We need a binocular compound microscope for schools and small labs, the sort a class uses all day and a technician puts back in a cupboard. It should give 40X, 100X, 400X and 1000X, changed in a second without unscrewing anything, and 2500X for labs that drop in their own 25X eyepieces. It needs its own dimmable light, running on 100 to 240 V from an ordinary earthed IEC lead. Plan on 20,000 a year. Price matters, but schools keep these for ten years, so aim for the middle of the market.

It has to work with what customers already own: objectives with the RMS thread (20.32 x 0.706 mm), 45 mm from shoulder to specimen, made for a 160 mm tube; eyepieces with 23.2 mm barrels; slides 76 x 26 mm, 1 to 1.2 mm thick, with 0.17 mm cover glasses. It must suit eyes 55 to 75 mm apart, and correct at least 4 diopters either way between them. Users scan at least 60 x 20 mm of the slide. Give them 15 mm of focus travel, with a fine focus no coarser than 0.25 mm a turn. Focus mustn't drift, even with a hand resting on the stage (say 10 N). Pupils will wind the slide into the lens, and neither may break. A teacher across the bench should get a look without the whole thing being turned round.

It must stand under a shelf 420 mm up and weigh less than 5 kg. Rooms are 5 to 40 °C, it gets wiped with 70% ethanol, and a splash on top mustn't reach the mains. We cast, machine and assemble; we don't grind glass or build mains supplies. Nobody here scrapes or laps slideways, so don't count on hand-fitted ones.

## Design

## What the brief asks in numbers

At 1000X the fine focus is the hardest demand: 0.25 mm a turn, with nothing in the slideway that lets the specimen nod. The loads come from hands:

- 10 N resting on the stage.
- A hard fingertip twist on a small knob at its stop: I allow 200 N mm.
- A coarse knob forced at its stop: about 750 N mm (estimate).

## What moves to focus

| Choice | Taken | Loses |
|---|---|---|
| Focusing | The stage rises on the arm | Moving the head carries the user's eyes up and down with it |
| Eyetubes | Inclined 30° | Vertical tubes would end at 266 + 180 = 446 mm, over the shelf |
| Eye spacing | Housings swing about the incoming beam | Sliding each tube out 10 mm lengthens its light path by 10 mm and upsets focus |
| Focus and stage slideways | Dovetails with screw-set gibs, milled and not scraped | Plain fits with 0.05 mm of play let the specimen drop 0.05 / 71.5 x 60.5 = 0.04 mm, twenty fine divisions |
| Fine drive | Four small gear meshes inside a coarse knob | Three meshes need 54-tooth wheels that reach 23.9 mm from the shaft; the knob's radius is 23.5 |

## Focus drive

A 24-tooth, module 0.5 pinion lifts the rack by 37.7 mm a turn. Four meshes of 10:37 turn that into 37.7 x (10/37)⁴ = 0.20 mm a fine turn, so 100 lines on the knob read 0.002 mm each. The 37-tooth wheels reach 17.1 mm from the shaft and fit inside the knob.

Forcing the coarse knobs loads the last mesh with 750 / 7.4 = 101 N. Its pinion is therefore alloy steel, 42CrMo4, and its wheel free-cutting steel.

A wave washer presses 50 N on the coarse drive. With friction of 0.2 it holds 50 x 0.2 x 12.1 = 121 N mm, and the collar that takes the reaction adds 50 x 0.2 x 5.8 = 58. Allowing 1.5 kg for the moving stage, plus the hand, the load is 25 N x 6 mm = 150 N mm. The margin is thin, so a threaded ring lets the user tighten the washer.

## Keeping glass off glass

A limit screw ends the rise 0.5 mm past the focus of a 1 mm slide. With a 1.2 mm slide that is 0.7 mm, and the 100X lens stands only 0.13 mm off the cover glass. So the 40X and 100X have sprung noses that give 2.5 mm. The spring's rate is 81500 x 0.8⁴ / (8 x 14.2³ x 5) = 0.29 N/mm. It is fitted 7.5 mm short, so the nose yields at 2.2 N and is pushed in by 0.57 mm at worst.

The four objectives sit in a turret on a 20° axis. A spring blade drops into V notches in its rim.

## Stage and slide

A lower plate is fixed to the focus bracket; an upper plate slides fore and aft on it, and a cross slide carries the slide holder. Travel is 70 x 24 mm. Two coaxial knobs hang at the right, so one hand finds both; separate knobs would mean reaching about. The larger one drives a barrel with a pinion, and the smaller one an axle inside it. Screws in slots end both travels.

## Light

A 1 W LED shines through a collector and a fly-eye lens into a condenser with an iris. The condenser has 12 mm of rack travel and two centring screws. The deck's grooves are blind and the bought supply is potted, against spills.

A splash that runs down the base would enter at the inlet, the switch and the dimmer wheel, so an eave is cast over each, by the slide that cores the opening. The eaves reach 5, 3 and 0.5 mm past the parts beneath them. What still gets in at the wheel lands on the tray's floor and leaves through its slots; the lowest mains tab is 25 - 10 = 15 mm above that floor.

## Head

A ring dovetail lets the head turn all the way round, held by three cone-point screws. A prism tilts the beam and a splitter shares it. The eyetubes sit 38.5 mm from the hinge axis, which gives 53 to 77 mm of spacing. The left one has a five-start thread with 10 mm lead. With an eyepiece of 25 mm focal length one diopter is 0.625 mm, so its 3.2 mm each way is 5.1 diopters.

## Pieces, materials and what 20,000 a year allows

| Pieces | Material | Process | What it asks |
|---|---|---|---|
| Base, arm, head shell, bracket, upper stage, condenser fork, prism housings | Aluminium A380 | Die-cast, seats milled | Draft (base 1.5°), 0.4 mm of stock on fitting faces |
| Lower stage, nosepiece support, head plate, iris case | Zinc | Die-cast, machined | Draft; cored pockets |
| Focus guide, cross slide, condenser guide | Aluminium 6063 | Cut from profile, milled | Stock on every running face |
| Focus slide | Brass | Cut from strip, milled | The same |
| Hinge tube, eyetubes, eyepieces | Aluminium 6061 | Turned, anodised | Fits cut in one chucking |
| Turret, objective barrels | Brass | Turned, chromed | Thread reliefs |
| Focus, fine and condenser pinions, stage barrel, shafts, link tube | Free-cutting steel | Turned; pinions hobbed | Journals thinner than the tooth roots |
| Stage and focus racks | Brass | Sawn, toothed | Plain bar sections |
| Three reduction gears | 42CrMo4 | Moulded from powder, sintered | Parting at the wheel's face |
| Knobs, covers, hand pads, tray | ABS | Injection moulded | Even walls, draft |
| Slide holder, gibs | Stainless 304 | Stamped | Flat outlines |

The large castings are aluminium because of the 5 kg limit; zinc would weigh about 2.4 times as much.

Lenses, prisms, LED, supply, inlet, switch, potentiometer, screws, wave washers and feet are bought.

## Building it

1. Fit pads, LED, earth and lamp to the base.
2. Build the focus slideway, screw it into the arm and set its gib; then add bushes, pinion, link tube, gears and knobs.
3. Add bracket, condenser, stage and nosepiece, then bolt the arm to the base.
4. Snap in inlet and switch; close the tray with its supply and dimmer.
5. Build the head. Shift each eyetube, by up to 0.6 mm, until the two images are one, and clamp it from inside.
6. Lock the head on the arm, add the eyepieces and set the limit screw.

## Check against the brief

| Target | Verdict |
|---|---|
| 40X to 1000X, changed in a second; 2500X with 25X eyepieces | Met in power (4, 10, 40 and 100 x 10; 100 x 25), and the turret clicks from one objective to the next; image quality to be tested |
| Customers' objectives, eyepieces, slides | Met: RMS ports, 45 mm, image taken 150 mm over the shoulder as in a 160 mm tube, 23.25 mm bores, 76 x 26 seat |
| Eyes 55 to 75 mm | Met: 53 to 77 |
| 4 diopters each way | Met: 5.1 |
| Scan 60 x 20 mm | Met: 70 x 23.5 of the slide; the last 2.5 mm at its rear edge is out of reach |
| Focus travel 15 mm | Met with the condenser raised: 20 mm. With it fully low, its fork lands on the deck 13 mm below focus and must ride up its rack |
| Fine focus 0.25 mm a turn | Met: 0.20 |
| No drift with 10 N | To be tested; margin thin, ring adjustable |
| Slide and lens survive contact | Met on paper with the sprung objectives supplied: 2.4 N bends a 1 mm slide over the 28 mm stage opening to 3 x 2.4 x 28 / (2 x 26 x 1²) = 4 MPa, and glass bears about 30; to be tested. Customers' unsprung high powers aren't guarded: they need sprung noses, or the buyer must rule them out |
| View from across the bench | Met: the head turns 360° once its slotted clamp screws are eased with a screwdriver |
| Under 420 mm | Met: 370 at the widest eye spacing |
| Under 5 kg | To be weighed |
| Dimmable light on 100 to 240 V, earthed | Mains range and earth met by the bought supply and inlet; the dimmer board's circuit isn't shown here and must be designed; then dimming is to be tested, as is safety approval |
| Splash on top kept from the mains | To be tested before release, with the lead plugged in: eaves shed what runs down the base, and the mains tabs stand 15 mm above a drained floor, but the switch, inlet and dimmer openings themselves aren't sealed |
| Ethanol, 5 to 40 °C, ten years' use | To be tested: ethanol on ABS knobs stressed by press fits, grease at 5 and 40 °C, wear of gears and ways |
| 20,000 a year | Each piece in the table above has a tooled process, but capacity isn't shown: cycle times and line rate are to be worked out |
| Mid-market price | Not costed; piece costs and suppliers' prices must be added up before release |

Weak spots still open:

- The condenser's aperture is 1.0 when oiled, while the 100X takes 1.25, so the finest detail at 1000X is not fully lit. It needs a condenser of 1.25, or the buyer's word on 1.0, not yet asked.
- A coarse knob forced at its stop drives the fine shaft backwards through the gears. Tooth stress and wear are to be worked out, and a slipping clutch added if they're too high.
- The small stage knob holds against its washer's steady 15 N by a press fit alone; creep is to be tested, and a screw like the condenser knob's added if it slips.

design.py (build123d, millimetres) builds the pieces and their assembly, and ends with product, the parts list, where each made piece names the folder of its shop programs. Its other words: bodies: what moves as one, the first standing still; joins: how the copies of a body hold; joints: a tree, each at 0 in the pose drawn; stops: copies that meet at the end of a range; loops: pins that close a linkage; couples: gears, screws, belts and cables; followers: pushed along until they touch; springs: their two ends; cables: drawn only; order: each copy with the way it comes from, and how far; show: about six seconds of the product at work; along: threaded on before the wire is fixed; pushed: stays until it is moved on; bends: pressed aside as the other moves; yearly: how many are made in a year; spec: the ratings, loads, sizes and flows of such a product. Part 1 of 4:

FILE: design.py
from functools import cache
from itertools import accumulate
from math import acos, asin, atan2, cos, degrees, pi, radians, sin, tan

from build123d import *

# The light goes up the z axis; the user sits at +x, with the left hand at -y.


def tand(angle):
    return tan(radians(angle))


def polar(r, angle, *z):
    return (r * cos(radians(angle)), r * sin(radians(angle)), *z)


YEARLY = 20000
BACKLASH, PLAY, STOCK = 0.05, 0.05, 0.4  # gears, running fits, machining stock
PRESS = 0.03  # the seats of bushes, carriers, gears and knobs are knurled on the lathe, and drawn plain
STEP_DOWN = 0.5  # a knurled seat is this much thinner than its journal: it passes the bearing, and its shoulder ends the pressing
FILM, GIB_T, GIB_ROOM, GIB_HOLE = 0.01, 0.8, 0.15, 1.2  # gibs set the ways of focus and stage to a film of grease

# Base
FOOT, BASE_Z, DECK, BASE_WALL, PAD_HIGH = 8, 16.5, 61, 3, 9.5
BASE_BACK, BASE_FRONT, BASE_HALF, BASE_R = -116, 60, 74, 8
WING_TOP, SPINE_TOP = (41.5, 28.5), (57, 44.5)  # heights at the back and at the front
SPINE_BACK, SPINE_FRONT, SPINE_HALF = -118, 74.5, 32
FEET = [(x, y) for x in (-102, 44) for y in (-59, 59)]
PAD_PEGS = [(-85, 45), (25, 45)]
WELL_D, WELL_FLOOR, LAMP_TOP, FLY_EYE = 36, 47, 88, (34, 2.5)
LED_SCREWS, LEADS_AT = [(0, -9.5), (0, 9.5)], (-12, 0)
INLET_Z, SWITCH_AT, SWITCH_WALL, EARTH_AT = 36, (43.5, 28), 2, (-100, -42, 30.5)
DIMMER_AT, WHEEL_Z, WHEEL_D = (-62, 60), 26.5, 34
SUPPLY_AT, BOARD_Z = (32, 0, 16), 14.5
SUPPLY_POSTS = [(SUPPLY_AT[0] + x, y) for x in (-24, 24) for y in (-14, 14)]
BOARD, BOARD_HOLES = (-26, 26, -30, 8), [(-21.5, 3.5), (21.5, 3.5), (0, -25.5)]  # about the dimmer's shaft

# Arm and focus
ARM_BACK, ARM_FRONT, ARM_HALF, ARM_STEP = -112.5, -60.5, 18.5, 158
RING_D, RING_TOP, SOCKET_D = 57, 252, 46
ARM_BOLTS = [(x, side * y) for x, y in ((-108.6, 14.6), (-73.5, 9.5)) for side in (-1, 1)]
GUIDE_BACK, GUIDE_HALF, FOCUS_VEE = -78.8, 14.7, (15, 8, 60)  # the dovetail's mouth, depth and angle
GUIDE_SCREWS, SIDE_SCREW = [(-4, 151), (4, 151)], (-66.5, -ARM_HALF, 85)
FOCUS_GIB = (8, 21)  # width, and pitch of its three screws
SLIDE_FACE, SLIDE_Z, RACK_Z = ARM_FRONT + 0.2, (71.5, 143), (94, 126)
RACK_SCREWS, BRACKET_SCREWS = (99, 121), (86, 110)  # heights
FOCUS_X, FOCUS_Z, FOCUS_RANGE = -88, 112, (-10, 10)  # the limit screw is set 0.5 past the focus of a 1 mm slide
BRACKET_FOOT = DECK + 2.5
MODULE, FOCUS_TEETH = 0.5, 24  # 37.7 mm a coarse turn
FINE_MODULE, SMALL, LARGE, SHIFT = 0.4, 10, 37, 0.3  # four meshes of 10 : 37 give 0.2 mm a fine turn
GEAR_ORBIT = FINE_MODULE * (SMALL + LARGE) / 2
GEAR_PINS, CARRIER_POSTS = [polar(GEAR_ORBIT, a) for a in (0, 60, 120)], [polar(12.5, a) for a in (180, 240, 300)]
# from the arm's middle outward: bush boss, carrier plate, the three wheels, the knobs
BUSH_END, CARRIER, WHEELS, KNOB_IN, KNOB_END, FINE_END = 21.5, (27, 31), (37.9, 34.6, 31.3), 44, 46.5, 64
TENSION_ROOM, TENSION_TOP, BUSH_FLAT = 4.5, 29.8, 9  # the right knobs stand further out, beyond the tension ring
LIMIT_X, LIMIT_SCREWS = -66, [(-73, -10), (-73, 10)]

# Stage
STAGE_Z, STAGE_UNDER, STAGE_BACK, STAGE_FRONT, STAGE_HALF = 153.5, 137, -58, 59, 62.5
LOWER_Z, LOWER_HALF = (135.5, 142.5), 41.5
STAGE_ANGLE = 76
STAGE_GIB, X_GIB_Y, Y_GIB_X = (4, 30), 27, -10  # width and pitch of the screws
CROSS_X, CROSS_Z, CROSS_MOUTH, CROSS_ENDS = -43.5, 147, 16, (-40, 94)
X_RANGE, Y_RANGE = (-35, 35), (-2, 22)
CONTROL, X_TEETH, Y_TEETH = (-36, 55), 18, 26
X_RACK_SCREWS, Y_RACK_SCREWS = [(-44.5, 24), (-44.5, 86)], [(-41, 36), (-27, 36)]
COVER_SCREWS = [(-50, 55), (-25.5, 55)]  # the first is also the cross slide's stop
Y_STOP, VERNIER_X = (-5.5, -27), 33
VERNIER_SCREWS, STAGE_SCREWS = [(28, 33), (38, 33)], [(x, y) for x in (-46.5, -37) for y in (-24.5, 24.5)]
HOLDER_Z, HOLDER_T, HOLDER_SCREWS = STAGE_Z + 0.1, 1.5, [(-42, -31), (-42, 33)]
FINGER_AT, FINGER_ANGLE, FINGER_T, FINGER_OPENS, CAP_HIGH = (-30, -58.5), 35.5, 1.2, 28, 6.5
COIL_R, COIL_WIRE, COIL_TURNS, COIL_PITCH, COIL_LEG = 3.5, 0.8, 3.25, 0.85, 4.6

# Condenser
BRACKET_FACE, BRACKET_FLANGE = -50, 127.5
CARRIER_VEE, CARRIER_GUIDE_Z, CARRIER_SCREWS = (14, 4.5, 60), (71.5, 127), (77.7, 120)
LIFT_AT, LIFT_TEETH, LIFT_RANGE = (-41, 88.5), 14, 12
FORK_Z, FORK_STOP, CENTRING_Z = (DECK + 3.5, 115.5), 80, 111.5
RING_R, CENTRING, RING_FLANK = 24.5, 0.95, 30  # the ring shifts so far each way
IRIS_Z, LEAVES, LEAF_T, LEAF_STEP = 99, 6, 0.15, 0.18  # the floor that the leaves lie on
LEAF_PIVOT, LEAF_PIN, LEAF_SWING, IRIS_TURN, LEVER_ANGLE = 18.5, polar(18, 26), 28, 28, 10  # closes from 20 to 2.3 mm
FILTER_PIVOT, FILTER_Z, FILTER_TOP = (0, 27), 92, 95.4

# Nosepiece: RMS thread 20.32 x 0.706, DIN parfocal length 45
RMS, RMS_PITCH, SHOULDER_Z, TILT, PORT_R, TURRET_D = 20.32, 0.706, 209, 20, 19, 64
TURRET_TOP, SUPPORT_TOP, SUPPORT_SCREWS = 6.6, 11.2, [(-3, -11), (-3, 11)]
BLADE_X, BLADE_T, BLADE_SCREW_Z, BLADE_LEVEL = -16.5, 0.2, 218.3, 5.1
NOTCH_DEEP, NOSE_R, BLADE_PRELOAD = 1, 1.2, 0.5  # the nose presses 4 N into a 90 degree V, which pulls with 90 N mm against 30 of drag; on the rim the blade is at 900 MPa
GRIP_MODULE = 0.3  # straight knurls are cut as fine teeth
OBJECTIVE_GRIP, DIOPTER_GRIP = (23.7, -13, -7), (35.4, 35, 41)  # diameter, from, to

# Head: eyetubes take 23.2 barrels
INCLINE, AXIS_Z, EYE_R, EYE_SPACING, EYE_RANGE, BARREL = 30, 266, 38.5, 65, (53, 77), 23.2
SHELL_Z, SHELL_BACK, SHELL_FRONT, SHELL_HALF, CROWN_AT, CROWN_R = RING_TOP + 3.5, -35, 41, 29.5, (47, 215.5), 97.5
SHELL_SCREWS, HEAD_SCREWS = [(x, y) for x in (-22, 28) for y in (-23.3, 23.3)], (-100, 20, 140)
# along the eyetubes: the shell's face, the housings' back, middle and front, the eyepieces' shoulder
FACE_W, BACK_W, MIDDLE_W, FRONT_W, EYE_W = 41, 45, 74.5, 107, 152
FLANGE_SCREWS, SEAM, COVER_SCREW_W = [polar(17.5, a) for a in (90, 195, 345)], 25, (58, 92)
FOOT_PRISM, PRISM, PRISM_W, STOP_W = 15, 17, {1: 55, -1: 78}, {1: 50.5, -1: 101}  # for the right (1) and left (-1) housing
SWING, SWING_MOST = (degrees(acos(spacing / 2 / EYE_R)) for spacing in (EYE_SPACING, EYE_RANGE[0]))

# Optics. Each objective images the specimen 150 over its shoulder, the tube and relay lenses carry that image to the field stops
# at its own size, and the eyepieces' focal length is 25. Each achromat or lens group is drawn as one lens of its focal length
GLASS = 1.517
LENSES = {  # diameter, thickness on the axis, focal length
    "Collector lens": (32, 10.5, 35), "Condenser lens": (24, 6.5, 30), "Condenser top lens": (12, 5, 8),
    "4X achromat": (12.5, 4.5, 31), "10X front achromat": (8, 4.5, 17.2), "10X rear achromat": (10, 4, 33.5),
    "40X front lens": (4.5, 2.2, 4.5), "40X middle achromat": (6, 3.8, 15.1), "40X rear achromat": (8, 4, 21.8),
    "100X front lens": (3, 1.03, 1.55), "100X second lens": (5, 1.8, 6), "100X middle achromat": (6, 2.5, 10), "100X rear achromat": (8, 4, 65),
    "Tube lens": (12.7, 1.5, -126), "Relay lens": (20, 3.5, 120), "Field lens": (20, 4.5, 39.4), "Eye lens": (15, 5.5, 52.7)}
COLLECTOR_Z, CONDENSER_LENSES = 74.5, (126, 140.9)  # heights of the flat faces; oiled, this condenser's aperture is 1.0, not 1.25
SEAT_4X, SEATS_10X = -9.2, (-37.5, -20)  # from the shoulder
# The sprung noses: where the tip is, and each lens with its height over it. The front lens of the 100X is an aplanatic half ball, flush with the tip:
# in oil it takes an aperture of 1.25, and stands 0.13 off a cover glass of 0.17.
LENS_TIPS = {"40X": -44.4, "100X": -44.7}
NOSE_LENSES = {"40X": {"40X front lens": 0.5, "40X middle achromat": 3.5, "40X rear achromat": 7.9},
               "100X": {"100X front lens": 0, "100X second lens": 1.1, "100X middle achromat": 3.1, "100X rear achromat": 6.2}}

KNOBS_LEFT = Plane((FOCUS_X, 0, FOCUS_Z), (1, 0, 0), (0, -1, 0)).location
KNOBS_RIGHT = Plane((FOCUS_X, 0, FOCUS_Z), (1, 0, 0), (0, 1, 0)).location
TURRET = Pos(0, 0, SHOULDER_Z) * Rot(0, -TILT, 0) * Pos(PORT_R, 0, 0)
PORTS = [Rot(0, 0, 90 * k) * Pos(-PORT_R, 0, 0) * Rot(0, TILT, 0) for k in range(4)]
HINGE = Plane((0, 0, AXIS_Z), (0, 1, 0), (cos(radians(INCLINE)), 0, sin(radians(INCLINE)))).location

# ---------------------------------------------------------------- features
ADD, CUT, KEEP = Mode.ADD, Mode.SUBTRACT, Mode.INTERSECT
UP, DOWN, FORE, AFT, LEFT, RIGHT = (0, 0, 1), (0, 0, -1), (1, 0, 0), (-1, 0, 0), (0, -1, 0), (0, 1, 0)
COARSE_PITCH = {1.6: 0.35, 2: 0.4, 2.5: 0.45, 3: 0.5, 4: 0.7, 5: 0.8}


def rect(u0, u1, v0, v1, r=0):
    return [(u0, v0, r), (u1, v0, r), (u1, v1, r), (u0, v1, r)]


def outline(corners):
    """A sketch through corners (u, v) or (u, v, radius)."""
    clockwise = sum((b[0] - a[0]) * (b[1] + a[1]) for a, b in zip(corners, [*corners[1:], corners[0]])) > 0
    with BuildSketch() as sketch:
        Polygon(*[c[:2] for c in corners[::-1 if clockwise else 1]], align=None)
        for u, v, *r in corners:
            if r and r[0]:
                fillet(sketch.vertices().sort_by_distance((u, v, 0))[0], r[0])
    return sketch.face()


def pad(shape, start, end, draft=0, on=Plane.XY, mode=ADD, inset=0):
    """Extrudes corners or a face from start to end above a plane; it narrows by draft on the way."""
    face = shape if isinstance(shape, Face) else outline(shape)
    face = on.offset(start).location * (Face(face.outer_wire().offset_2d(-inset)) if inset else face)
    way = on.z_dir * (1 if end > start else -1)
    extrude(face if face.normal_at().dot(way) > 0 else -face, abs(end - start), taper=draft, mode=mode)


def pocket(corners, start, end, draft=3, on=Plane.XY):
    """A cored pocket with a rounded floor."""
    with BuildPart() as core:
        pad(corners, start, end, draft, on)
        fillet(core.edges().group_by(Axis(on.origin, on.z_dir))[-1 if end > start else 0], 0.8)
    add(core.part, mode=CUT)


def section(profile, on):
    """Corners (diameter, z) or (diameter, z, radius), as a sketch beside the plane's normal."""
    return on.location * Plane.XZ.location * outline([(d / 2, *rest) for d, *rest in profile])


def turned(*profile, on=Plane.XY, mode=ADD):
    revolve(section(profile, on), Axis(on.origin, on.z_dir), mode=mode)


def boss(spots, d, start, end, draft=0, on=Plane.XY, mode=ADD):
    """Round bosses or cored holes of diameter d at start, which narrow by draft toward end."""
    pin = Solid.revolve(section([(0, start), (d, start), (d - 2 * abs(end - start) * tand(draft), end), (0, end)], Plane.XY), 360, Axis.Z)
    add([on.location * Pos(u, v) * pin for u, v in spots], mode=mode)


def hole(d, at, along, depth, **more):
    return {"at": [round(v, 3) for v in Vector(at)], "along": list(Vector(along)), "d": d, "depth": depth, **more}


def tapped(m, at, along, depth):
    return hole(round(m - COARSE_PITCH[m], 2), at, along, round(depth + 2 * COARSE_PITCH[m] + 0.3 * m, 1), tap=m, tap_depth=depth)


def reamed(d, at, along, depth):
    return hole(round(d - 0.2, 1), at, along, depth, ream=d)


def drill(holes):
    """Cuts holes; depth runs to the drill's point."""
    tools = []
    for h in holes:
        d, depth = h.get("ream", h["d"]), h["depth"]
        mouth, sink = h.get("tap", d), h.get("countersink")
        top = [(sink, -1), (sink, 0), (mouth, (sink - mouth) / 2)] if sink else [(mouth, -1)]
        thread = [(mouth, h["tap_depth"]), (d, h["tap_depth"])] if "tap" in h else []
        profile = [(0, -1), *top, *thread, (d, depth - (0 if "flat" in h else 0.3 * d)), (0, depth)]
        tools.append(Solid.revolve(section(profile, Plane(h["at"], z_dir=h["along"])), 360, Axis(h["at"], h["along"])))
    add(tools, mode=CUT)


def gear(module, teeth, shift=0, phase=0):
    """The outline of an involute gear of 20 degrees, with a tooth at the angle phase."""
    r, pressure = module * teeth / 2, radians(20)
    base, root, tip = r * cos(pressure), r - module * (1.25 - shift), r + module * (1 + shift)
    foot, thick = max(base, root), module * (pi / 2 + 2 * shift * tan(pressure)) - BACKLASH

    def flank(radius, tooth, side):
        roll = acos(min(base / radius, 1))
        return polar(radius, phase + 360 * tooth / teeth + side * degrees(thick / 2 / r + tan(pressure) - pressure - tan(roll) + roll))

    edges = []
    for k in range(teeth):
        edges += [Edge.make_line(flank(tip, k, -1), flank(tip, k, 1)), Edge.make_line(flank(root, k, 1), flank(root, k + 1, -1))]
        for side in (-1, 1):
            edges.append(Edge.make_three_point_arc(*[flank(radius, k, side) for radius in (foot, (foot + tip) / 2, tip)]))
            if foot > root:
                edges.append(Edge.make_line(flank(root, k, side), flank(foot, k, side)))
    return Face(Wire(edges))


def grip_teeth(d):
    return round(d / GRIP_MODULE) - 2


def grip(d, bore):
    """A ring with a straight knurl of about that diameter."""
    return Face(gear(GRIP_MODULE, grip_teeth(d)).outer_wire(), [Wire.make_circle(bore / 2)])


def fluted(d0, d1, start, end, ribs, depth):
    """A ribbed knob that tapers from d0 at start to d1 at end."""
    def star(d, z):
        steps = ((-0.32, depth), (-0.22, 0), (0.22, 0), (0.32, depth))
        return Pos(0, 0, z) * outline([polar(d / 2 - drop * d / d0, (k + s) * 360 / ribs) for k in range(ribs) for s, drop in steps])
    loft([star(d0, start), star(d1, end)], ruled=True)


def dovetail(neck, depth, angle, play=0, wider=(0, 0)):
    """Corners (across, depth) of a dovetail that widens from its neck; wider moves each flank outward."""
    near, far = neck / 2 - play, neck / 2 + depth / tand(angle) - play
    return [(-near - wider[0], 0), (near + wider[1], 0), (far + wider[1], depth - play), (-far - wider[0], depth - play)]


def gib_way(angle):
    """The room across a dovetail that a gib takes."""
    return (GIB_T + GIB_ROOM) / sin(radians(angle))


def gib_seat(flank, inward, along, out):
    """The middle of a gib that lies, so far along inward, before a point on the flank of its way; out is the flank's normal."""
    return Plane(Vector(flank) + Vector(inward) * (GIB_ROOM + GIB_T / 2) / -Vector(inward).dot(Vector(out)), along, out)


def gib_points(seat, pitch, way):
    """Where the cone points of three screws that advance along way come to rest in a gib's holes."""
    way = Vector(way)
    sunk = (seat.z_dir - way * 2 * way.dot(seat.z_dir)) * GIB_HOLE / 2
    return [seat.from_local_coords((k * pitch, 0, GIB_T / 2)) + sunk for k in (-1, 0, 1)]


def gib_outline(wide, pitch):
    return rect(-pitch - 5, pitch + 5, -wide / 2, wide / 2, 1)


def make_gib(wide, pitch):
    with BuildPart() as gib:
        pad(gib_outline(wide, pitch), -GIB_T / 2, GIB_T / 2)
        boss([(k * pitch, 0) for k in (-1, 0, 1)], GIB_HOLE, -GIB_T, GIB_T, mode=CUT)
    return gib.part


def rack_gaps(count, on, backlash=BACKLASH):
    """Cuts a rack along the plane's x; the pitch line runs through its origin and the teeth point to its y."""
    half = lambda height: MODULE * pi / 4 + backlash / 2 + height * tand(20)
    gap = outline([(side * half(h), h) for side, h in ((-1, MODULE + 0.1), (-1, -1.25 * MODULE), (1, -1.25 * MODULE), (1, MODULE + 0.1))])
    extrude([on.location * Pos(k * MODULE * pi, 0) * gap for k in range(-count, count + 1)], 6, both=True, mode=CUT)


def ticks(lines, up=UP, depth=0.15):
    """Engraves V lines, each (start, end), in a face that looks toward up."""
    vee = outline([(0, -depth), (2 * depth, depth), (-2 * depth, depth)])
    add([Solid.extrude(Plane(a, Vector(up).cross(Vector(b) - a), Vector(b) - a).location * vee, Vector(b) - a) for a, b in lines], mode=CUT)


def lens_opening(d, focus):
    """Half the width of a lens's curved face."""
    return min(d / 2 - 0.6, (GLASS - 1) * abs(focus))


def lens_rim(d, thick, focus):
    r = (GLASS - 1) * focus
    return thick - r * (1 - cos(asin(lens_opening(d, focus) / r)))


def tick(k):
    """The length of a scale's k-th line."""
    return 4 if k % 10 == 0 else 3 if k % 5 == 0 else 2


# ---------------------------------------------------------------- base and lamp
WING = rect(BASE_BACK, BASE_FRONT, -BASE_HALF, BASE_HALF, BASE_R)
SPINE = rect(SPINE_BACK, SPINE_FRONT, -SPINE_HALF, SPINE_HALF, BASE_R)
BASE_DRAFT = 1.5
SPINE_WALL, WING_WALL = (Plane((x, 0, BASE_Z), (0, 1, 0), (-cos(radians(BASE_DRAFT)), 0, sin(radians(BASE_DRAFT)))) for x in (SPINE_BACK, BASE_BACK))
INLET_SEAT, SWITCH_SEAT = SPINE_WALL.location * Pos(0, BASE_Z - INLET_Z), WING_WALL.location * Pos(SWITCH_AT[0], BASE_Z - SWITCH_AT[1])
BASE_HOLES = [*[tapped(3, (x, y, BASE_Z), UP, 9) for x, y in FEET], *[tapped(2.5, (x, y, WELL_FLOOR), DOWN, 4) for x, y in LED_SCREWS],
              tapped(3, EARTH_AT, UP, 6), *[hole(4.5, (x, y, DECK), DOWN, 6) for x, y in ARM_BOLTS]]


def deck_line(top, rise=0):
    """From the side: level at the back, and falling toward the front."""
    back, front = (z + rise for z in top)
    return [(-135, 0), (-135, back), (-60, back, 150), (80, front + (front - back) / 6), (80, 0)]


def sloped(plan, top, rise=0, inset=0, edge=0):
    """A drafted block on the base's rim."""
    with BuildPart() as block:
        pad(plan, BASE_Z, top[0] + rise + 1, BASE_DRAFT, inset=inset)
        pad(deck_line(top, rise - inset), -80, 80, on=Plane.XZ, mode=KEEP)
        if edge:
            rim = [e for e in block.edges() if e.bounding_box().min.Z > BASE_Z + 1]
            fillet([e for e in rim if not (abs(e.center().X + 60) < 20 and e.bounding_box().size.X < 0.1)], edge)
    return block.part


def base_body(inset=0):
    with BuildPart() as body:
        add([sloped(WING, WING_TOP, inset=inset), sloped(SPINE, SPINE_TOP, inset=inset, edge=1.5 if inset else 2)])
        foot = rect(-116.3 + inset, 49 - inset, inset - 28.7, 28.7 - inset, 8 - inset)
        crown = rect(-115 + inset, 35 - inset, inset - 24, 24 - inset, 6 - inset)
        loft([Pos(0, 0, 43 - inset) * outline(foot), Pos(0, 0, DECK + STOCK - 1.3 * inset) * outline(crown)], ruled=True)
    return body.part


@cache
def base_room():
    with BuildPart() as room:
        add(base_body(BASE_WALL))
        pad(rect(BASE_BACK + SWITCH_WALL, BASE_BACK + 8, SWITCH_AT[0] - 12, SWITCH_AT[0] + 12, 1), BASE_Z, SWITCH_AT[1] + 9, BASE_DRAFT)
        boss(FEET, 10, WING_TOP[0], BASE_Z - 0.1, 2, mode=CUT)
        boss([EARTH_AT[:2]], 9, WING_TOP[0], EARTH_AT[2], 3, mode=CUT)
        boss([(0, 0)], WELL_D + 6, DECK, WELL_FLOOR - BASE_WALL, 3, mode=CUT)
        pad(rect(ARM_FRONT - 4, BRACKET_FACE + 4, -22, 22, 3), DECK, BRACKET_FOOT + FOCUS_RANGE[0] - BASE_WALL, 3, mode=CUT)
    return room.part


def base_windows():
    """The openings at the back and at the side."""
    with BuildPart() as back:
        for (y, z), x, wide, high in (((0, INLET_Z), SPINE_BACK, 16.25, 14.05), (SWITCH_AT, BASE_BACK, 9.85, 6.8)):
            pad(rect(y - wide, y + wide, z - high, z + high, 0.6), x - 15, x + BASE_WALL + 1.2, 0.6, on=Plane.YZ)
    with BuildPart() as side:
        pad(rect(DIMMER_AT[0] - 15, DIMMER_AT[0] + 15, WHEEL_Z - 1.5, WHEEL_Z + 6.5, 1), -BASE_HALF - 15, -BASE_HALF + 4, 2, on=Plane.XZ)
    return [*back.solids().sort_by(Axis.Y), side.part]


# Over inlet, switch and dimmer wheel: each sheds water past the part beneath it, and is formed by the slide that cores the opening
EAVES = [(rect(-21, 21, 52.2, 54.8), SPINE_BACK + 2, SPINE_BACK - 8, 1, Plane.YZ),
         (rect(SWITCH_AT[0] - 12, SWITCH_AT[0] + 12, 37.5, 40), BASE_BACK + 2, BASE_BACK - 8, 1, Plane.YZ),
         (rect(DIMMER_AT[0] - 18, DIMMER_AT[0] + 18, 36, 38.5), 2 - BASE_HALF, -BASE_HALF - 3.5, 1, Plane.XZ)]


@cache
def base_casting():
    with BuildPart() as base:
        add(base_body())
        for eave in EAVES:
            pad(*eave)
        add([base_room(), *base_windows()], mode=CUT)
        boss([(0, 0)], WELL_D - 2, DECK + 1, WELL_FLOOR, 2, mode=CUT)
        boss([LEADS_AT], 8.5, WELL_FLOOR + 1, WELL_FLOOR - 1.5, 3, mode=CUT)  # seat of the grommet
        boss([LEADS_AT], 5.2, WELL_FLOOR - 1, WELL_FLOOR - 4, 3, mode=CUT)
        pad(rect(ARM_FRONT - 0.8, BRACKET_FACE + 1.2, -19.3, 19.3, 1), DECK + 1, BRACKET_FOOT + FOCUS_RANGE[0], 3, mode=CUT)  # the stage bracket sinks in here
        for k in range(-2, 3):  # blind grooves: the deck lets no spill in
            pad(rect(-45, -24, 8.5 * k - 1.5, 8.5 * k + 1.5, 1.4), DECK + 1, DECK - 1.2, 3, mode=CUT)
        boss([(x, side * y) for x, y in PAD_PEGS for side in (-1, 1)], 4.2, WING_TOP[0] + 1, 26, 2, mode=CUT)
    return base.part


def make_base():
    with BuildPart() as base:
        add(base_casting())
        split(bisect_by=Plane.XY.offset(DECK), keep=Keep.BOTTOM)
        turned((0, DECK), (WELL_D, DECK), (WELL_D, DECK - 8.5), (WELL_D - 1.5, DECK - 8.5), (WELL_D - 1.5, DECK - 11), (0, DECK - 11), mode=CUT)  # M36 x 1.5
        drill(BASE_HOLES)
    return base.part


PAD = [(BASE_BACK, 30.8, 2.5), (BASE_FRONT, 31.5, 2.5), (BASE_FRONT, BASE_HALF, BASE_R), (BASE_BACK, BASE_HALF, BASE_R)]


def make_hand_pad(side):
    with BuildPart() as cover:
        add(sloped(PAD, WING_TOP, PAD_HIGH, edge=1.5))
        add([sloped(PAD, WING_TOP, PAD_HIGH, inset=1.5), sloped(rect(-124, 78, 0, 79, 5), WING_TOP)], mode=CUT)
        for x, y in PAD_PEGS:
            deck = min(WING_TOP[0], WING_TOP[0] + (WING_TOP[1] - WING_TOP[0]) * (x + 60) / 120)
            boss([(x, y)], 3.2, deck + PAD_HIGH - 0.8, deck - 2.5, 0.6)
        if side < 0:
            mirror(about=Plane.XZ, mode=Mode.REPLACE)
    return cover.part


BOARD_POSTS = [(DIMMER_AT[0] + x, DIMMER_AT[1] + y) for x, y in BOARD_HOLES]


def make_tray():
    with BuildPart() as tray:
        for plan in (WING, SPINE):
            pad(plan, BASE_Z, FOOT, 5, inset=1.2)
        fillet(tray.edges().group_by(Axis.Z)[0], 1.5)
        for plan in (WING, SPINE):
            pad(plan, BASE_Z, FOOT + 2, 5, mode=CUT, inset=3.2)
        for spots, top, d, bore, floor in ((FEET, BASE_Z, 7.5, 3.7, 0), (SUPPLY_POSTS, SUPPLY_AT[2], 6, 2.4, 1), (BOARD_POSTS, BOARD_Z, 6, 2.4, 0)):
            boss(spots, d, FOOT + 2, top, 1)
            boss(spots, bore, top, FOOT + floor, 0.6, mode=CUT)
        for k in range(-3, 4):  # vents and drains, under the potted supply
            pad(rect(SUPPLY_AT[0] + 5 * k - 1, SUPPLY_AT[0] + 5 * k + 1, -12, 12, 0.9), FOOT + 2, FOOT, 2, mode=CUT)
    return tray.part


def make_dimmer_board():
    with BuildPart() as board:
        pad(rect(*BOARD), 0, 1.6)
        boss(BOARD_HOLES, 3.2, 0, 1.6, mode=CUT)
        boss([(-0.5, -4.4), (-0.5, 4.4)], 2, 0, 1.6, mode=CUT)  # the potentiometer's lugs
    return board.part


def make_dimmer_wheel():
    with BuildPart() as wheel:
        fluted(WHEEL_D, WHEEL_D - 0.5, 0, 5, 32, 0.7)
        turned((9, 0), (WHEEL_D - 5, 0), (WHEEL_D - 5.2, 3), (9.2, 3), mode=CUT)
        with BuildSketch() as bore:  # for a 6 mm D shaft
            Circle(3 - PRESS / 2)
            split(bisect_by=Plane.XZ.offset(-1.5))
        extrude(bore.sketch, 5, mode=CUT)
    return wheel.part


def make_lamp_housing():
    with BuildPart() as housing:
        top, seat, (wide, thick) = LAMP_TOP - DECK, COLLECTOR_Z - DECK, FLY_EYE
        turned((WELL_D, -6), (WELL_D, -2), (WELL_D - 2, -2), (WELL_D - 2, 0), (46, 0), (46, 5), (45.3, 5), (45.3, 11), (44.6, 11), (44.6, 17),
               (44, 17), (44, 22), (43, 23), (40, 23), (40, top - 1), (38, top), (wide + PLAY, top), (wide + PLAY, top - 0.1 - thick), (32.05, top - 0.1 - thick), (32.05, seat), (30, seat), (30, -6))
        for z in (5, 11, 17):
            turned((39, z), (48, z), (48, z + 2.5), (39, z + 2.5), mode=CUT)
    return housing.part


# ---------------------------------------------------------------- arm
def along_turret(x, y, z):
    return (TURRET * Pos(x, y, z)).position


TURRET_UP = Plane(TURRET).z_dir
FOCUS_GIB_SEAT = gib_seat((ARM_FRONT - FOCUS_VEE[1] / 2, (FOCUS_VEE[0] + FOCUS_VEE[1] / tand(FOCUS_VEE[2])) / 2, 106), LEFT, UP, polar(1, FOCUS_VEE[2], 0))
FOCUS_GIB_POINTS = gib_points(FOCUS_GIB_SEAT, FOCUS_GIB[1], LEFT)
LIGHT_HOLE = (-PORT_R + (TURRET_TOP + SUPPORT_TOP) / 2 * tand(TILT), 0)
ARM_HOLES = [*[tapped(4, (x, y, DECK), UP, 10) for x, y in ARM_BOLTS[:2]], *[tapped(3, (GUIDE_BACK, y, z), AFT, 6) for y, z in GUIDE_SCREWS],
             tapped(3, SIDE_SCREW, RIGHT, 5),
             *[tapped(3, polar(RING_D / 2, a, RING_TOP - 4), polar(-1, a, 0), 7.5) for a in HEAD_SCREWS],
             *[hole(3.4, (p.X, ARM_HALF, p.Z), LEFT, 6) for p in FOCUS_GIB_POINTS], reamed(14, (FOCUS_X, -BUSH_END, FOCUS_Z), RIGHT, 2 * BUSH_END + 7),
             *[hole(d, along_turret(x, y, SUPPORT_TOP), TURRET_UP, depth) for d, (x, y), depth in
               ((16, (LIGHT_HOLE[0] + 1.5, 0), 14), (9, (0, 0), 9), *[(3.4, spot, 7) for spot in SUPPORT_SCREWS])]]


@cache
def arm_cores():
    """The hollow of column and beam, open below, and the hollow of the ring."""
    with BuildPart() as column:
        pad([(-110.2, -8.3, 2), (-102.3, -16.2, 2), (-81.8, -16.2, 2), (-81.8, 16.2, 2), (-102.3, 16.2, 2), (-110.2, 8.3, 2)], DECK - 14, 240, 0.6)
        pad(rect(GUIDE_BACK + 0.3, -15, -16.2, 16.2, 2), DECK - 14, 246, 0.6)
        pad(rect(-86, -75, -5.8, 5.8), DECK - 14, 143, 0.6)
        pad([(-115, 40), (0, 40), (0, 247), (-115, 220.7)], -20, 20, on=Plane.XZ, mode=KEEP)
        pad([(-120, 205), (-109, 205), (-107, 218), (-101, 224), (-101, 240), (-120, 240)], -20, 20, on=Plane.XZ, mode=CUT)
        boss([(0, 0)], RING_D + 1.6, 247, DECK - 15, 0.6, mode=CUT)
    with BuildPart() as ring:
        turned((0, 220.2), (12, 220.2), (43.6, 232.5, 2), (SOCKET_D - 0.2, RING_TOP + 15), (0, RING_TOP + 15))
        split(bisect_by=Plane(TURRET).offset(SUPPORT_TOP + 4.5))
    return column.part, ring.part


@cache
def arm_casting():
    with BuildPart() as ring:  # its two machined faces are cast as flat roofs
        turned((0, 216), (14, 216), (53, 232, 1), (53, 235), (RING_D, 236.5, 1), (RING_D, RING_TOP + 1), (0, RING_TOP + 1), on=Plane.XY.rotated((0, 0, 90)))
        for roof in (Rot(-0.7, 0, 0), Rot(0.7, 0, 0)):
            split(bisect_by=Plane(TURRET * Pos(0, 0, SUPPORT_TOP - 0.6) * roof))
            split(bisect_by=Plane(Pos(0, 0, RING_TOP + 0.55) * roof), keep=Keep.BOTTOM)
    with BuildPart() as arm:
        side = [(ARM_BACK, DECK - 0.6), (ARM_FRONT, DECK - 0.6), (ARM_FRONT, ARM_STEP), (-77, ARM_STEP), (-77, 203, 8), (-18, 238), (-18, 246.5), (ARM_BACK, 225, 12)]
        pad(side, 0, ARM_HALF, 0.7, on=Plane.XZ)
        fillet([e for e in arm.edges().group_by(Axis.Y)[0] if e.center().Z > ARM_STEP + 1 or e.center().X < ARM_BACK + 1], 1.2)
        boss([(FOCUS_X, FOCUS_Z)], 26, ARM_HALF, BUSH_END, 5, on=Plane.XZ)
        mirror(about=Plane.XZ)
        add(ring.part)
        add(arm_cores(), mode=CUT)
    return arm.part


def make_arm():
    with BuildPart() as arm:
        add(arm_casting())
        pad(rect(-120, 40, -40, 40), DECK, RING_TOP, mode=KEEP)
        boss([(0, 0)], SOCKET_D, RING_TOP, RING_TOP - 10.5, mode=CUT)
        boss([(0, 0)], 70, SUPPORT_TOP, 0, on=Plane(TURRET), mode=CUT)
        pad(rect(-GUIDE_HALF - 0.3, GUIDE_HALF + 0.3, DECK - 10, ARM_STEP + 4, 3), GUIDE_BACK, ARM_FRONT + 1, on=Plane.YZ, mode=CUT)
        drill(ARM_HOLES)
    return arm.part


# ---------------------------------------------------------------- focus
def facing_back(x, corners):
    return [(x - depth, y) for y, depth in corners]


SLIDE_BACK = ARM_FRONT - FOCUS_VEE[1] + FILM
FOCUS_PITCH_X = FOCUS_X + MODULE * FOCUS_TEETH / 2
RACK_SLOT = (RACK_Z[0] + FOCUS_RANGE[0] - 5, RACK_Z[1] + FOCUS_RANGE[1] + 5)
GUIDE_HOLES = [*[tapped(4, (x, y, DECK), UP, 10) for x, y in ARM_BOLTS[2:]], *[tapped(2.5, (x, y, ARM_STEP), DOWN, 6) for x, y in LIMIT_SCREWS],
               *[hole(3.4, (SLIDE_BACK - FILM, y, z), AFT, 13, countersink=6.9) for y, z in GUIDE_SCREWS]]
FOCUS_GIB_HOLES = [tapped(3, (p.X, GUIDE_HALF, p.Z), LEFT, 7.5) for p in FOCUS_GIB_POINTS]
SLIDE_HOLES = [*[hole(3.4, (SLIDE_FACE, 0, z), AFT, 11, countersink=6.9) for z in RACK_SCREWS], *[tapped(4, (SLIDE_FACE, 0, z), AFT, 10) for z in BRACKET_SCREWS]]
RACK_HOLES = [tapped(3, (SLIDE_BACK, 0, z), AFT, 7) for z in RACK_SCREWS]


def make_focus_guide():
    with BuildPart() as guide:
        pad(rect(GUIDE_BACK, ARM_FRONT, -GUIDE_HALF, GUIDE_HALF), DECK, ARM_STEP)
        pad(facing_back(ARM_FRONT, dovetail(*FOCUS_VEE)), DECK, ARM_STEP, mode=CUT)
        pad(rect(-4.5, 4.5, *RACK_SLOT, 4), GUIDE_BACK, ARM_FRONT, on=Plane.YZ, mode=CUT)
        drill(GUIDE_HOLES + FOCUS_GIB_HOLES)
    return guide.part


def make_focus_slide():
    with BuildPart() as slide:
        neck, depth, angle = FOCUS_VEE
        proud = SLIDE_FACE - ARM_FRONT
        pad(facing_back(SLIDE_FACE, dovetail(neck - 2 * proud / tand(angle), depth + proud, angle, FILM, (0, -gib_way(angle)))), *SLIDE_Z)
        drill(SLIDE_HOLES)
    return slide.part


def make_focus_rack():
    with BuildPart() as rack:
        pad(rect(SLIDE_BACK - 14, SLIDE_BACK, -4, 4), *RACK_Z)
        rack_gaps(12, Plane((FOCUS_PITCH_X, 0, FOCUS_Z), UP, LEFT))
        drill(RACK_HOLES)
    return rack.part


def make_left_bush():
    with BuildPart() as bush:
        turned((10 + PLAY, 5.1), (13, 5.1), (14 + PRESS, 6.5), (14 + PRESS, BUSH_END), (18, BUSH_END), (18, 23), (10 + PLAY, 23))
    return bush.part


def make_right_bush():
    with BuildPart() as bush:  # its flange is threaded M20 x 1 for the tension ring
        turned((10 + PLAY, 7.2), (13, 7.2), (14 + PRESS, 8.5), (14 + PRESS, BUSH_END), (20, BUSH_END), (20, 30.2), (18.6, 31), (10 + PLAY, 31))
        pad(rect(BUSH_FLAT, 11, -6, 6), BUSH_END, 31, mode=CUT)
    return bush.part


WHEEL_SEAT, CARRIER_SEAT, PIN_SEAT, FINE_TIP = 10 - STEP_DOWN, 7.5 - STEP_DOWN, 3 - STEP_DOWN, 55
OUTPUT_Z, CLIP = (23.1, 26.6), (6.7, 0.8)  # the circlip's groove and thickness


def make_focus_pinion():
    with BuildPart() as pinion:
        pad(gear(MODULE, FOCUS_TEETH), -5, 5)
        turned((0, 5), (10, 5), (10, OUTPUT_Z[0]), (WHEEL_SEAT, OUTPUT_Z[0]), (WHEEL_SEAT, 26.4), (WHEEL_SEAT - 0.5, 26.8), (0, 26.8))
        boss([(0, 0)], 7.5 + PLAY, -5, 27, mode=CUT)
    return pinion.part


def make_link_tube():
    with BuildPart() as tube:  # joins the two coarse knobs; its collar and a circlip take the tension washer's pull
        end, seat = CARRIER[1] + TENSION_ROOM, CARRIER[0] + TENSION_ROOM
        d, (groove, clip) = CARRIER_SEAT, CLIP
        turned((5.1, -CARRIER[1]), (d - 0.5, -CARRIER[1]), (d, 0.4 - CARRIER[1]), (d, -CARRIER[0]), (7.5, -CARRIER[0]), (7.5, 5.2), (13.5, 5.2), (13.5, 7.2), (10, 7.2), (10, seat),
               (d, seat), (d, end), (groove, end), (groove, end + clip + 0.1), (d, end + clip + 0.1), (d, end + 1.9), (d - 0.5, end + 2.3), (5.1, end + 2.3))
    return tube.part


FINE_SHAFT_HOLE = [reamed(PIN_SEAT - PRESS, (0, 0, -30.5), UP, 10)]


def make_fine_shaft():
    with BuildPart() as shaft:
        turned((0, -30.5), (5, -30.5), (5, 47.5), (3, 47.5), (3, FINE_TIP + TENSION_ROOM - 0.3), (2.6, FINE_TIP + TENSION_ROOM), (0, FINE_TIP + TENSION_ROOM))
        drill(FINE_SHAFT_HOLE)
    return shaft.part


def make_fine_pinion():
    with BuildPart() as pinion:
        turned((0, 24), (PIN_SEAT - 0.5, 24), (PIN_SEAT, 24.5), (PIN_SEAT, 30.5), (3, 30.5), (3, FINE_TIP - 0.3), (2.6, FINE_TIP), (0, FINE_TIP))
        pad(gear(FINE_MODULE, SMALL, SHIFT), WHEELS[0] - 0.1, WHEELS[0] + 3.3)
    return pinion.part


def make_reduction_gear(k):
    """A wheel and a pinion on one arbor. The last one reaches through the carrier to the output wheel."""
    with BuildPart() as cluster:
        z, low, high = WHEELS[k], CARRIER[1] + 0.15, KNOB_IN - 0.15
        pad(gear(FINE_MODULE, LARGE, -SHIFT), z, z + 3)
        boss([(0, 0)], 3.1, z + 3, high, 0.6)
        boss([(0, 0)], 2, high, high + 2.3)
        if k == 2:
            boss([(0, 0)], 5.3, z, CARRIER[0])
            pad(gear(FINE_MODULE, SMALL, SHIFT), CARRIER[0], 23.3)
        else:
            pad(gear(FINE_MODULE, SMALL, SHIFT), z, z - 3.3)
            boss([(0, 0)], 3.1, z - 3, low, 0.6)
            boss([(0, 0)], 2, low, low - 2.8)
    return cluster.part


def make_output_wheel():
    with BuildPart() as wheel:
        pad(gear(FINE_MODULE, LARGE, -SHIFT), *OUTPUT_Z)
        boss([(0, 0)], WHEEL_SEAT - PRESS, *OUTPUT_Z, mode=CUT)
    return wheel.part


CARRIER_HOLES = [*[reamed(d, (x, y, CARRIER[1]), DOWN, 8) for d, (x, y) in zip((CARRIER_SEAT - PRESS, 2.1, 2.1, 5.4), [(0, 0), *GEAR_PINS])],
                 *[tapped(2.5, (x, y, KNOB_IN), DOWN, 6.5) for x, y in CARRIER_POSTS]]


def carrier_casting():
    with BuildPart() as carrier:
        boss([(0, 0)], 36, *CARRIER, 2)
        boss(CARRIER_POSTS, 5.6, CARRIER[1], KNOB_IN, 1)
    return carrier.part


def make_gear_carrier():
    with BuildPart() as carrier:
        add(carrier_casting())
        drill(CARRIER_HOLES)
    return carrier.part


def make_coarse_knob():
    with BuildPart() as knob:
        rim = ARM_HALF + 1
        boss([(0, 0)], 47, rim, rim + 4, 2)
        fluted(46.4, 43, rim + 4, KNOB_END - 1.5, 30, 1.1)
        turned((0, KNOB_END - 2), (40.6, KNOB_END - 2), (40.4, KNOB_END, 0.8), (0, KNOB_END))
        turned((0, rim), (41, rim), (36.8, KNOB_IN, 0.8), (0, KNOB_IN), mode=CUT)
        boss([(0, 0)], 3.3, KNOB_IN, KNOB_END, mode=CUT)
        boss(GEAR_PINS, 2.15, KNOB_IN, KNOB_END, mode=CUT)
        drill([hole(2.7, (x, y, KNOB_END), DOWN, 5, countersink=5.7) for x, y in CARRIER_POSTS])
        ticks([((18.4, 0, KNOB_END), (21, 0, KNOB_END))])  # the fine scale's index
    return knob.part


def make_fine_knob():
    with BuildPart() as knob:
        rim = KNOB_END + 0.5
        turned((0, rim), (36.5, rim), (33.5, FINE_END - 1, 3), (12, FINE_END, 30), (0, FINE_END))
        turned((7, rim), (32.5, rim), (29.8, FINE_END - 2.8, 1.5), (7.5, FINE_END - 2), mode=CUT)
        turned((0, rim), (3 - PRESS, rim), (3 - PRESS, FINE_TIP), (2, FINE_TIP), (1.8, FINE_END - 2), (0, FINE_END - 2), mode=CUT)  # pushed on until the shaft bottoms
        with Locations((0, 0, rim)):  # 100 lines of 0.002 mm; they run out on the taper
            for count, depth in ((100, 0.2), (10, 0.4)):
                with PolarLocations(36.5 / 2 - depth, count):
                    Box(1, 0.35, 6, align=(Align.MIN, Align.CENTER, Align.MIN), mode=CUT)
    return knob.part


def make_tension_ring():
    with BuildPart() as ring:
        fluted(51, 50.4, 19.3, 23.2, 40, 0.8)
        turned((0, 23), (28.4, 23), (28, TENSION_TOP), (0, TENSION_TOP))
        turned((0, 19.3), (45, 19.3), (44.6, 21.8), (20, 21.8), (20, TENSION_TOP), (0, TENSION_TOP), mode=CUT)  # M20 x 1
    return ring.part


THRUST_D, THRUST_T = 28, 0.5
THRUST_HOLE = [(BUSH_FLAT + 0.1, -4.7, 0.5), (BUSH_FLAT + 0.1, 4.7, 0.5), *[(*polar(10.15 / cos(radians(15)), a), 10) for a in range(45, 316, 30)]]


def make_thrust_plate():
    """Keyed to the bush's flat, so that the knob's drag can't turn the tension ring."""
    with BuildPart() as plate:
        boss([(0, 0)], THRUST_D, 0, THRUST_T)
        pad(THRUST_HOLE, 0, THRUST_T, mode=CUT)
    return plate.part


LIMIT_PLATE, LIMIT_T = rect(-77, ARM_FRONT, -ARM_HALF, ARM_HALF, 1.5), 3

LIMIT_HOLES = [tapped(3, (LIMIT_X, 0, ARM_STEP + LIMIT_T), DOWN, 4.5), *[hole(2.7, (x, y, ARM_STEP + LIMIT_T), DOWN, 5, countersink=5.7) for x, y in LIMIT_SCREWS]]


def make_limit_plate():
    with BuildPart() as plate:
        pad(LIMIT_PLATE, ARM_STEP, ARM_STEP + LIMIT_T)
        drill(LIMIT_HOLES)
    return plate.part


# ---------------------------------------------------------------- stage
BRACKET_HOLES = [*[hole(4.5, (BRACKET_FACE, 0, z), AFT, 13, countersink=9.2) for z in BRACKET_SCREWS],
                 *[tapped(2.5, (BRACKET_FACE, 0, z), AFT, 11.5) for z in CARRIER_SCREWS], *[hole(3.4, (x, y, LOWER_Z[0]), DOWN, 11) for x, y in STAGE_SCREWS]]


@cache
def bracket_casting():
    with BuildPart() as bracket:
        back = SLIDE_FACE - STOCK
        pad(rect(-18, 18, BRACKET_FOOT, LOWER_Z[0] - 2, 1), back, BRACKET_FACE + STOCK, 1, on=Plane.YZ)
        pad(rect(-28, 28, BRACKET_FLANGE - 0.75, LOWER_Z[0] + 0.75, 1.5), back, -33, 1, on=Plane.YZ)
        for side in (-1, 1):
            pocket(rect(side * 9.3 - 5.7, side * 9.3 + 5.7, 67, 126, 2), back, BRACKET_FACE - 3.2, on=Plane.YZ)
        pocket(rect(-21, 21, 129.2, 133.6, 1.8), back, -45, 2, Plane.YZ)
    return bracket.part


def make_stage_bracket():
    with BuildPart() as bracket:
        add(bracket_casting())
        pad(rect(SLIDE_FACE, 0, -30, 30), DECK, LOWER_Z[0], mode=KEEP)
        pad(rect(BRACKET_FACE, 0, -30, 30), DECK, BRACKET_FLANGE, mode=CUT)
        drill(BRACKET_HOLES)
    return bracket.part


LOWER_HOLES = [*[tapped(3, (x, y, LOWER_Z[0]), UP, 8.5) for x, y in (*STAGE_SCREWS, *VERNIER_SCREWS, Y_STOP)], *[tapped(2.5, (x, y, LOWER_Z[0]), UP, 8.5) for x, y in Y_RACK_SCREWS]]
LOWER_HIGH = LOWER_Z[1] - LOWER_Z[0]
LOWER_NECK = 2 * (LOWER_HALF - LOWER_HIGH / tand(STAGE_ANGLE))
ACROSS_LOWER, STAGE_GIB_WAY = Plane((0, 0, LOWER_Z[0]), RIGHT, FORE), gib_way(STAGE_ANGLE)


@cache
def lower_stage_casting():
    with BuildPart() as plate:
        pad(rect(STAGE_BACK + 1, STAGE_FRONT - 0.5, STAGE_GIB_WAY - LOWER_HALF - STOCK, LOWER_HALF + STOCK, 1), LOWER_Z[1] + STOCK, LOWER_Z[0] - STOCK, 2)
        boss([(0, 0)], 38, LOWER_Z[0] - STOCK, LOWER_Z[1] + STOCK, 2, mode=CUT)
        for spot in (rect(22, 54, -35, 27, 3), rect(-53, -22, -17, 17, 3)):
            pocket(spot, LOWER_Z[0] - STOCK, LOWER_Z[1] - 3)
    return plate.part


def make_lower_stage():
    with BuildPart() as plate:
        add(lower_stage_casting())
        pad(dovetail(LOWER_NECK, LOWER_HIGH, STAGE_ANGLE, 0, (-STAGE_GIB_WAY, 0)), -70, 70, on=ACROSS_LOWER, mode=KEEP)
        drill(LOWER_HOLES)
    return plate.part


ACROSS_CROSS = Plane((CROSS_X, 0, STAGE_Z), FORE, RIGHT)
X_PITCH_X, Y_PITCH_Y = CONTROL[0] - MODULE * X_TEETH / 2, CONTROL[1] - MODULE * Y_TEETH / 2
RACK_CHANNEL, CHANNEL_FLOOR = rect(-48, -39.5, -24, STAGE_HALF + 10, 3), 144.3
# The gibs lie on the rear flank of the cross slide and on the left flank of the lower stage; the screws of the second are reached from below
X_GIB_SEAT = gib_seat((CROSS_X - CROSS_MOUTH / 2 - STAGE_GIB_WAY - 3.3 / tand(STAGE_ANGLE), X_GIB_Y, STAGE_Z - 3.3), FORE, RIGHT, Vector(UP).rotate(Axis.Y, -STAGE_ANGLE))
Y_GIB_SEAT = gib_seat((Y_GIB_X, 2.3 / tand(STAGE_ANGLE) - LOWER_HALF - FILM, LOWER_Z[1] - 2.3), RIGHT, FORE, Vector(DOWN).rotate(Axis.X, -STAGE_ANGLE))
STAGE_GIB_HOLES = [tapped(2.5, p - way * 5.3, way, 6) for seat, way in ((X_GIB_SEAT, Vector(FORE)), (Y_GIB_SEAT, -Y_GIB_SEAT.z_dir)) for p in gib_points(seat, STAGE_GIB[1], way)]
UPPER_HOLES = [tapped(2.5, (*COVER_SCREWS[0], STAGE_UNDER), UP, 11), tapped(2.5, (*COVER_SCREWS[1], STAGE_UNDER), UP, 6)]
Y_SCALE = [((VERNIER_X + 5 - k, STAGE_HALF, STAGE_Z), (VERNIER_X + 5 - k, STAGE_HALF - 0.3 - tick(k), STAGE_Z)) for k in range(-5, 36)]
X_VERNIER = [tuple((CROSS_X - CROSS_MOUTH / 2 - STAGE_GIB_WAY - u, 45 + 0.9 * k, STAGE_Z) for u in (-0.2, tick(k))) for k in range(11)]


def upper_stage_tunnel():
    """The lower stage's way as cast."""
    with BuildPart() as tunnel:
        pad(rect(-75, 75, -39.6, 39.6), STAGE_UNDER, LOWER_Z[1] - STOCK, 3)
    return tunnel.part


@cache
def upper_stage_casting():
    with BuildPart() as plate:
        plan = [(STAGE_BACK, -STAGE_HALF, 1.5), (STAGE_FRONT, -STAGE_HALF, 7), (STAGE_FRONT, STAGE_HALF, 7), (STAGE_BACK, STAGE_HALF, 1.5)]
        pad(plan, STAGE_UNDER, STAGE_Z + STOCK, 1)
        add(upper_stage_tunnel(), mode=CUT)
        pad(rect(CROSS_X - 7.6 - STAGE_GIB_WAY, CROSS_X + 7.6, -70, 70), STAGE_Z + STOCK, CROSS_Z + STOCK, 3, mode=CUT)
        pad(rect(-31, 35, -14, 14, 12), STAGE_Z + STOCK, LOWER_Z[1] - 1, 1.5, mode=CUT)
        # hollows underneath; the short one ends the travel against a screw
        short = rect(Y_STOP[0] - 1.5 - Y_RANGE[1] - 0.45, Y_STOP[0] + 1.5 - Y_RANGE[0] + 0.45, -38.5, -15.3, 2)
        beside = [rect(-31, 55, 43.5, 50.5, 2), rect(-22.5, 55, 43.5, 59, 2)]
        for spot in (short, rect(1, 55, -38.5, -16.5, 2), rect(-31.5, 55, 16, 38.5, 2), rect(38.5, 55, -13.5, 13.5, 2), rect(-31.8, 55, -60, -43.3, 2), *beside):
            pocket(spot, STAGE_UNDER, STAGE_Z - 3.2)
        pocket(rect(-54.5, -34.3, -60, -43.3, 2), STAGE_UNDER, CROSS_Z - 3)
        for k, ceiling in ((-1, CROSS_Z - 3), (0, STAGE_Z - 3.2), (1, STAGE_Z - 3.2)):  # ribs for the gib screws
            x = Y_GIB_X + k * STAGE_GIB[1]
            pad(rect(x - 3, x + 3, -45.9, -41.5, 1.2), ceiling + 0.5, STAGE_UNDER, 2)
        for spot in (rect(-56.2, -33, 43.5, 47.5, 1.5), rect(-56.2, -42.5, 44.5, 51, 1.5), rect(-56.2, -52.8, 46.5, 60, 1.5)):
            pocket(spot, STAGE_UNDER, 141.3)
        boss([(-27.5, 59)], 3.6, STAGE_UNDER, STAGE_Z - 5.5, 2, mode=CUT)
        boss([CONTROL], 10.4, STAGE_UNDER, CROSS_Z - 1, 3, mode=CUT)
        pad(rect(-47.6, -39.9, -23.6, STAGE_HALF + 10, 2.5), CROSS_Z + 1, CHANNEL_FLOOR + STOCK, 3, mode=CUT)
    return plate.part


def make_upper_stage():
    with BuildPart() as plate:
        add(upper_stage_casting())
        split(bisect_by=Plane.XY.offset(STAGE_Z), keep=Keep.BOTTOM)
        pad(dovetail(LOWER_NECK, LOWER_HIGH, STAGE_ANGLE, -FILM), -70, 70, on=ACROSS_LOWER, mode=CUT)
        pad(dovetail(CROSS_MOUTH, STAGE_Z - CROSS_Z, STAGE_ANGLE, 0, (STAGE_GIB_WAY, 0)), -70, 70, on=ACROSS_CROSS, mode=CUT)
        pad(RACK_CHANNEL, CHANNEL_FLOOR, CROSS_Z, mode=CUT)
        boss([CONTROL], 11, STAGE_UNDER, CROSS_Z + 0.3, mode=CUT)
        boss([CONTROL], 12, STAGE_UNDER, 143.2, mode=CUT)  # M12 x 1
        drill(UPPER_HOLES + STAGE_GIB_HOLES)
        ticks(Y_SCALE + X_VERNIER)
    return plate.part


CROSS_HOLES = [*[tapped(3, (x, y, HOLDER_Z), DOWN, 8) for x, y in HOLDER_SCREWS], *[tapped(2, (x, y, CROSS_Z + FILM), UP, 4) for x, y in X_RACK_SCREWS]]
X_SCALE = [((CROSS_X - 8.2, 5 + k, HOLDER_Z), (CROSS_X - 8.5 + tick(k), 5 + k, HOLDER_Z)) for k in range(86)]
X_STOP_SLOT = [COVER_SCREWS[0][1] + end for end in (X_RANGE[0] + 0.25, X_RANGE[1] - 0.25)]  # the centres of its ends


def make_cross_slide():
    with BuildPart() as slide:
        proud = HOLDER_Z - STAGE_Z
        pad(dovetail(CROSS_MOUTH - 2 * proud / tand(STAGE_ANGLE), HOLDER_Z - CROSS_Z, STAGE_ANGLE, FILM), *CROSS_ENDS, on=Plane((CROSS_X, 0, HOLDER_Z), FORE, RIGHT))
        with BuildSketch(Plane.XY.offset(CROSS_Z)):
            with Locations((COVER_SCREWS[0][0], sum(X_STOP_SLOT) / 2)):
                SlotCenterToCenter(X_STOP_SLOT[1] - X_STOP_SLOT[0], 3, rotation=90)
        extrude(amount=2.5, mode=CUT)
        drill(CROSS_HOLES)
        ticks(X_SCALE)
    return slide.part


X_RACK_Z, Y_RACK_Z = (CROSS_Z + FILM - 2.5, CROSS_Z + FILM), (LOWER_Z[0] - 4, LOWER_Z[0])
STAGE_BACKLASH = 0  # these racks have full teeth; the pinions alone are thinned
X_RACK_HOLES = [hole(2.2, (x, y, X_RACK_Z[0]), UP, 6, countersink=4.6) for x, y in X_RACK_SCREWS]
Y_RACK_HOLES = [hole(3.1, (x, y, Y_RACK_Z[0]), UP, 6) for x, y in Y_RACK_SCREWS]  # wide, to set the mesh
X_RACK, Y_RACK = (X_PITCH_X + MODULE - 7.5, X_PITCH_X + MODULE, 15, CROSS_ENDS[1]), (-46, -5, Y_PITCH_Y + MODULE - 17, Y_PITCH_Y + MODULE)


def make_x_rack():
    with BuildPart() as rack:
        pad(rect(*X_RACK), *X_RACK_Z)
        rack_gaps(26, Plane((X_PITCH_X, CONTROL[1], X_RACK_Z[0]), LEFT, UP), STAGE_BACKLASH)
        drill(X_RACK_HOLES)
    return rack.part


def make_y_rack():
    with BuildPart() as rack:
        pad(rect(*Y_RACK), *Y_RACK_Z)
        rack_gaps(20, Plane((CONTROL[0], Y_PITCH_Y, Y_RACK_Z[0]), FORE, UP), STAGE_BACKLASH)
        drill(Y_RACK_HOLES)
    return rack.part
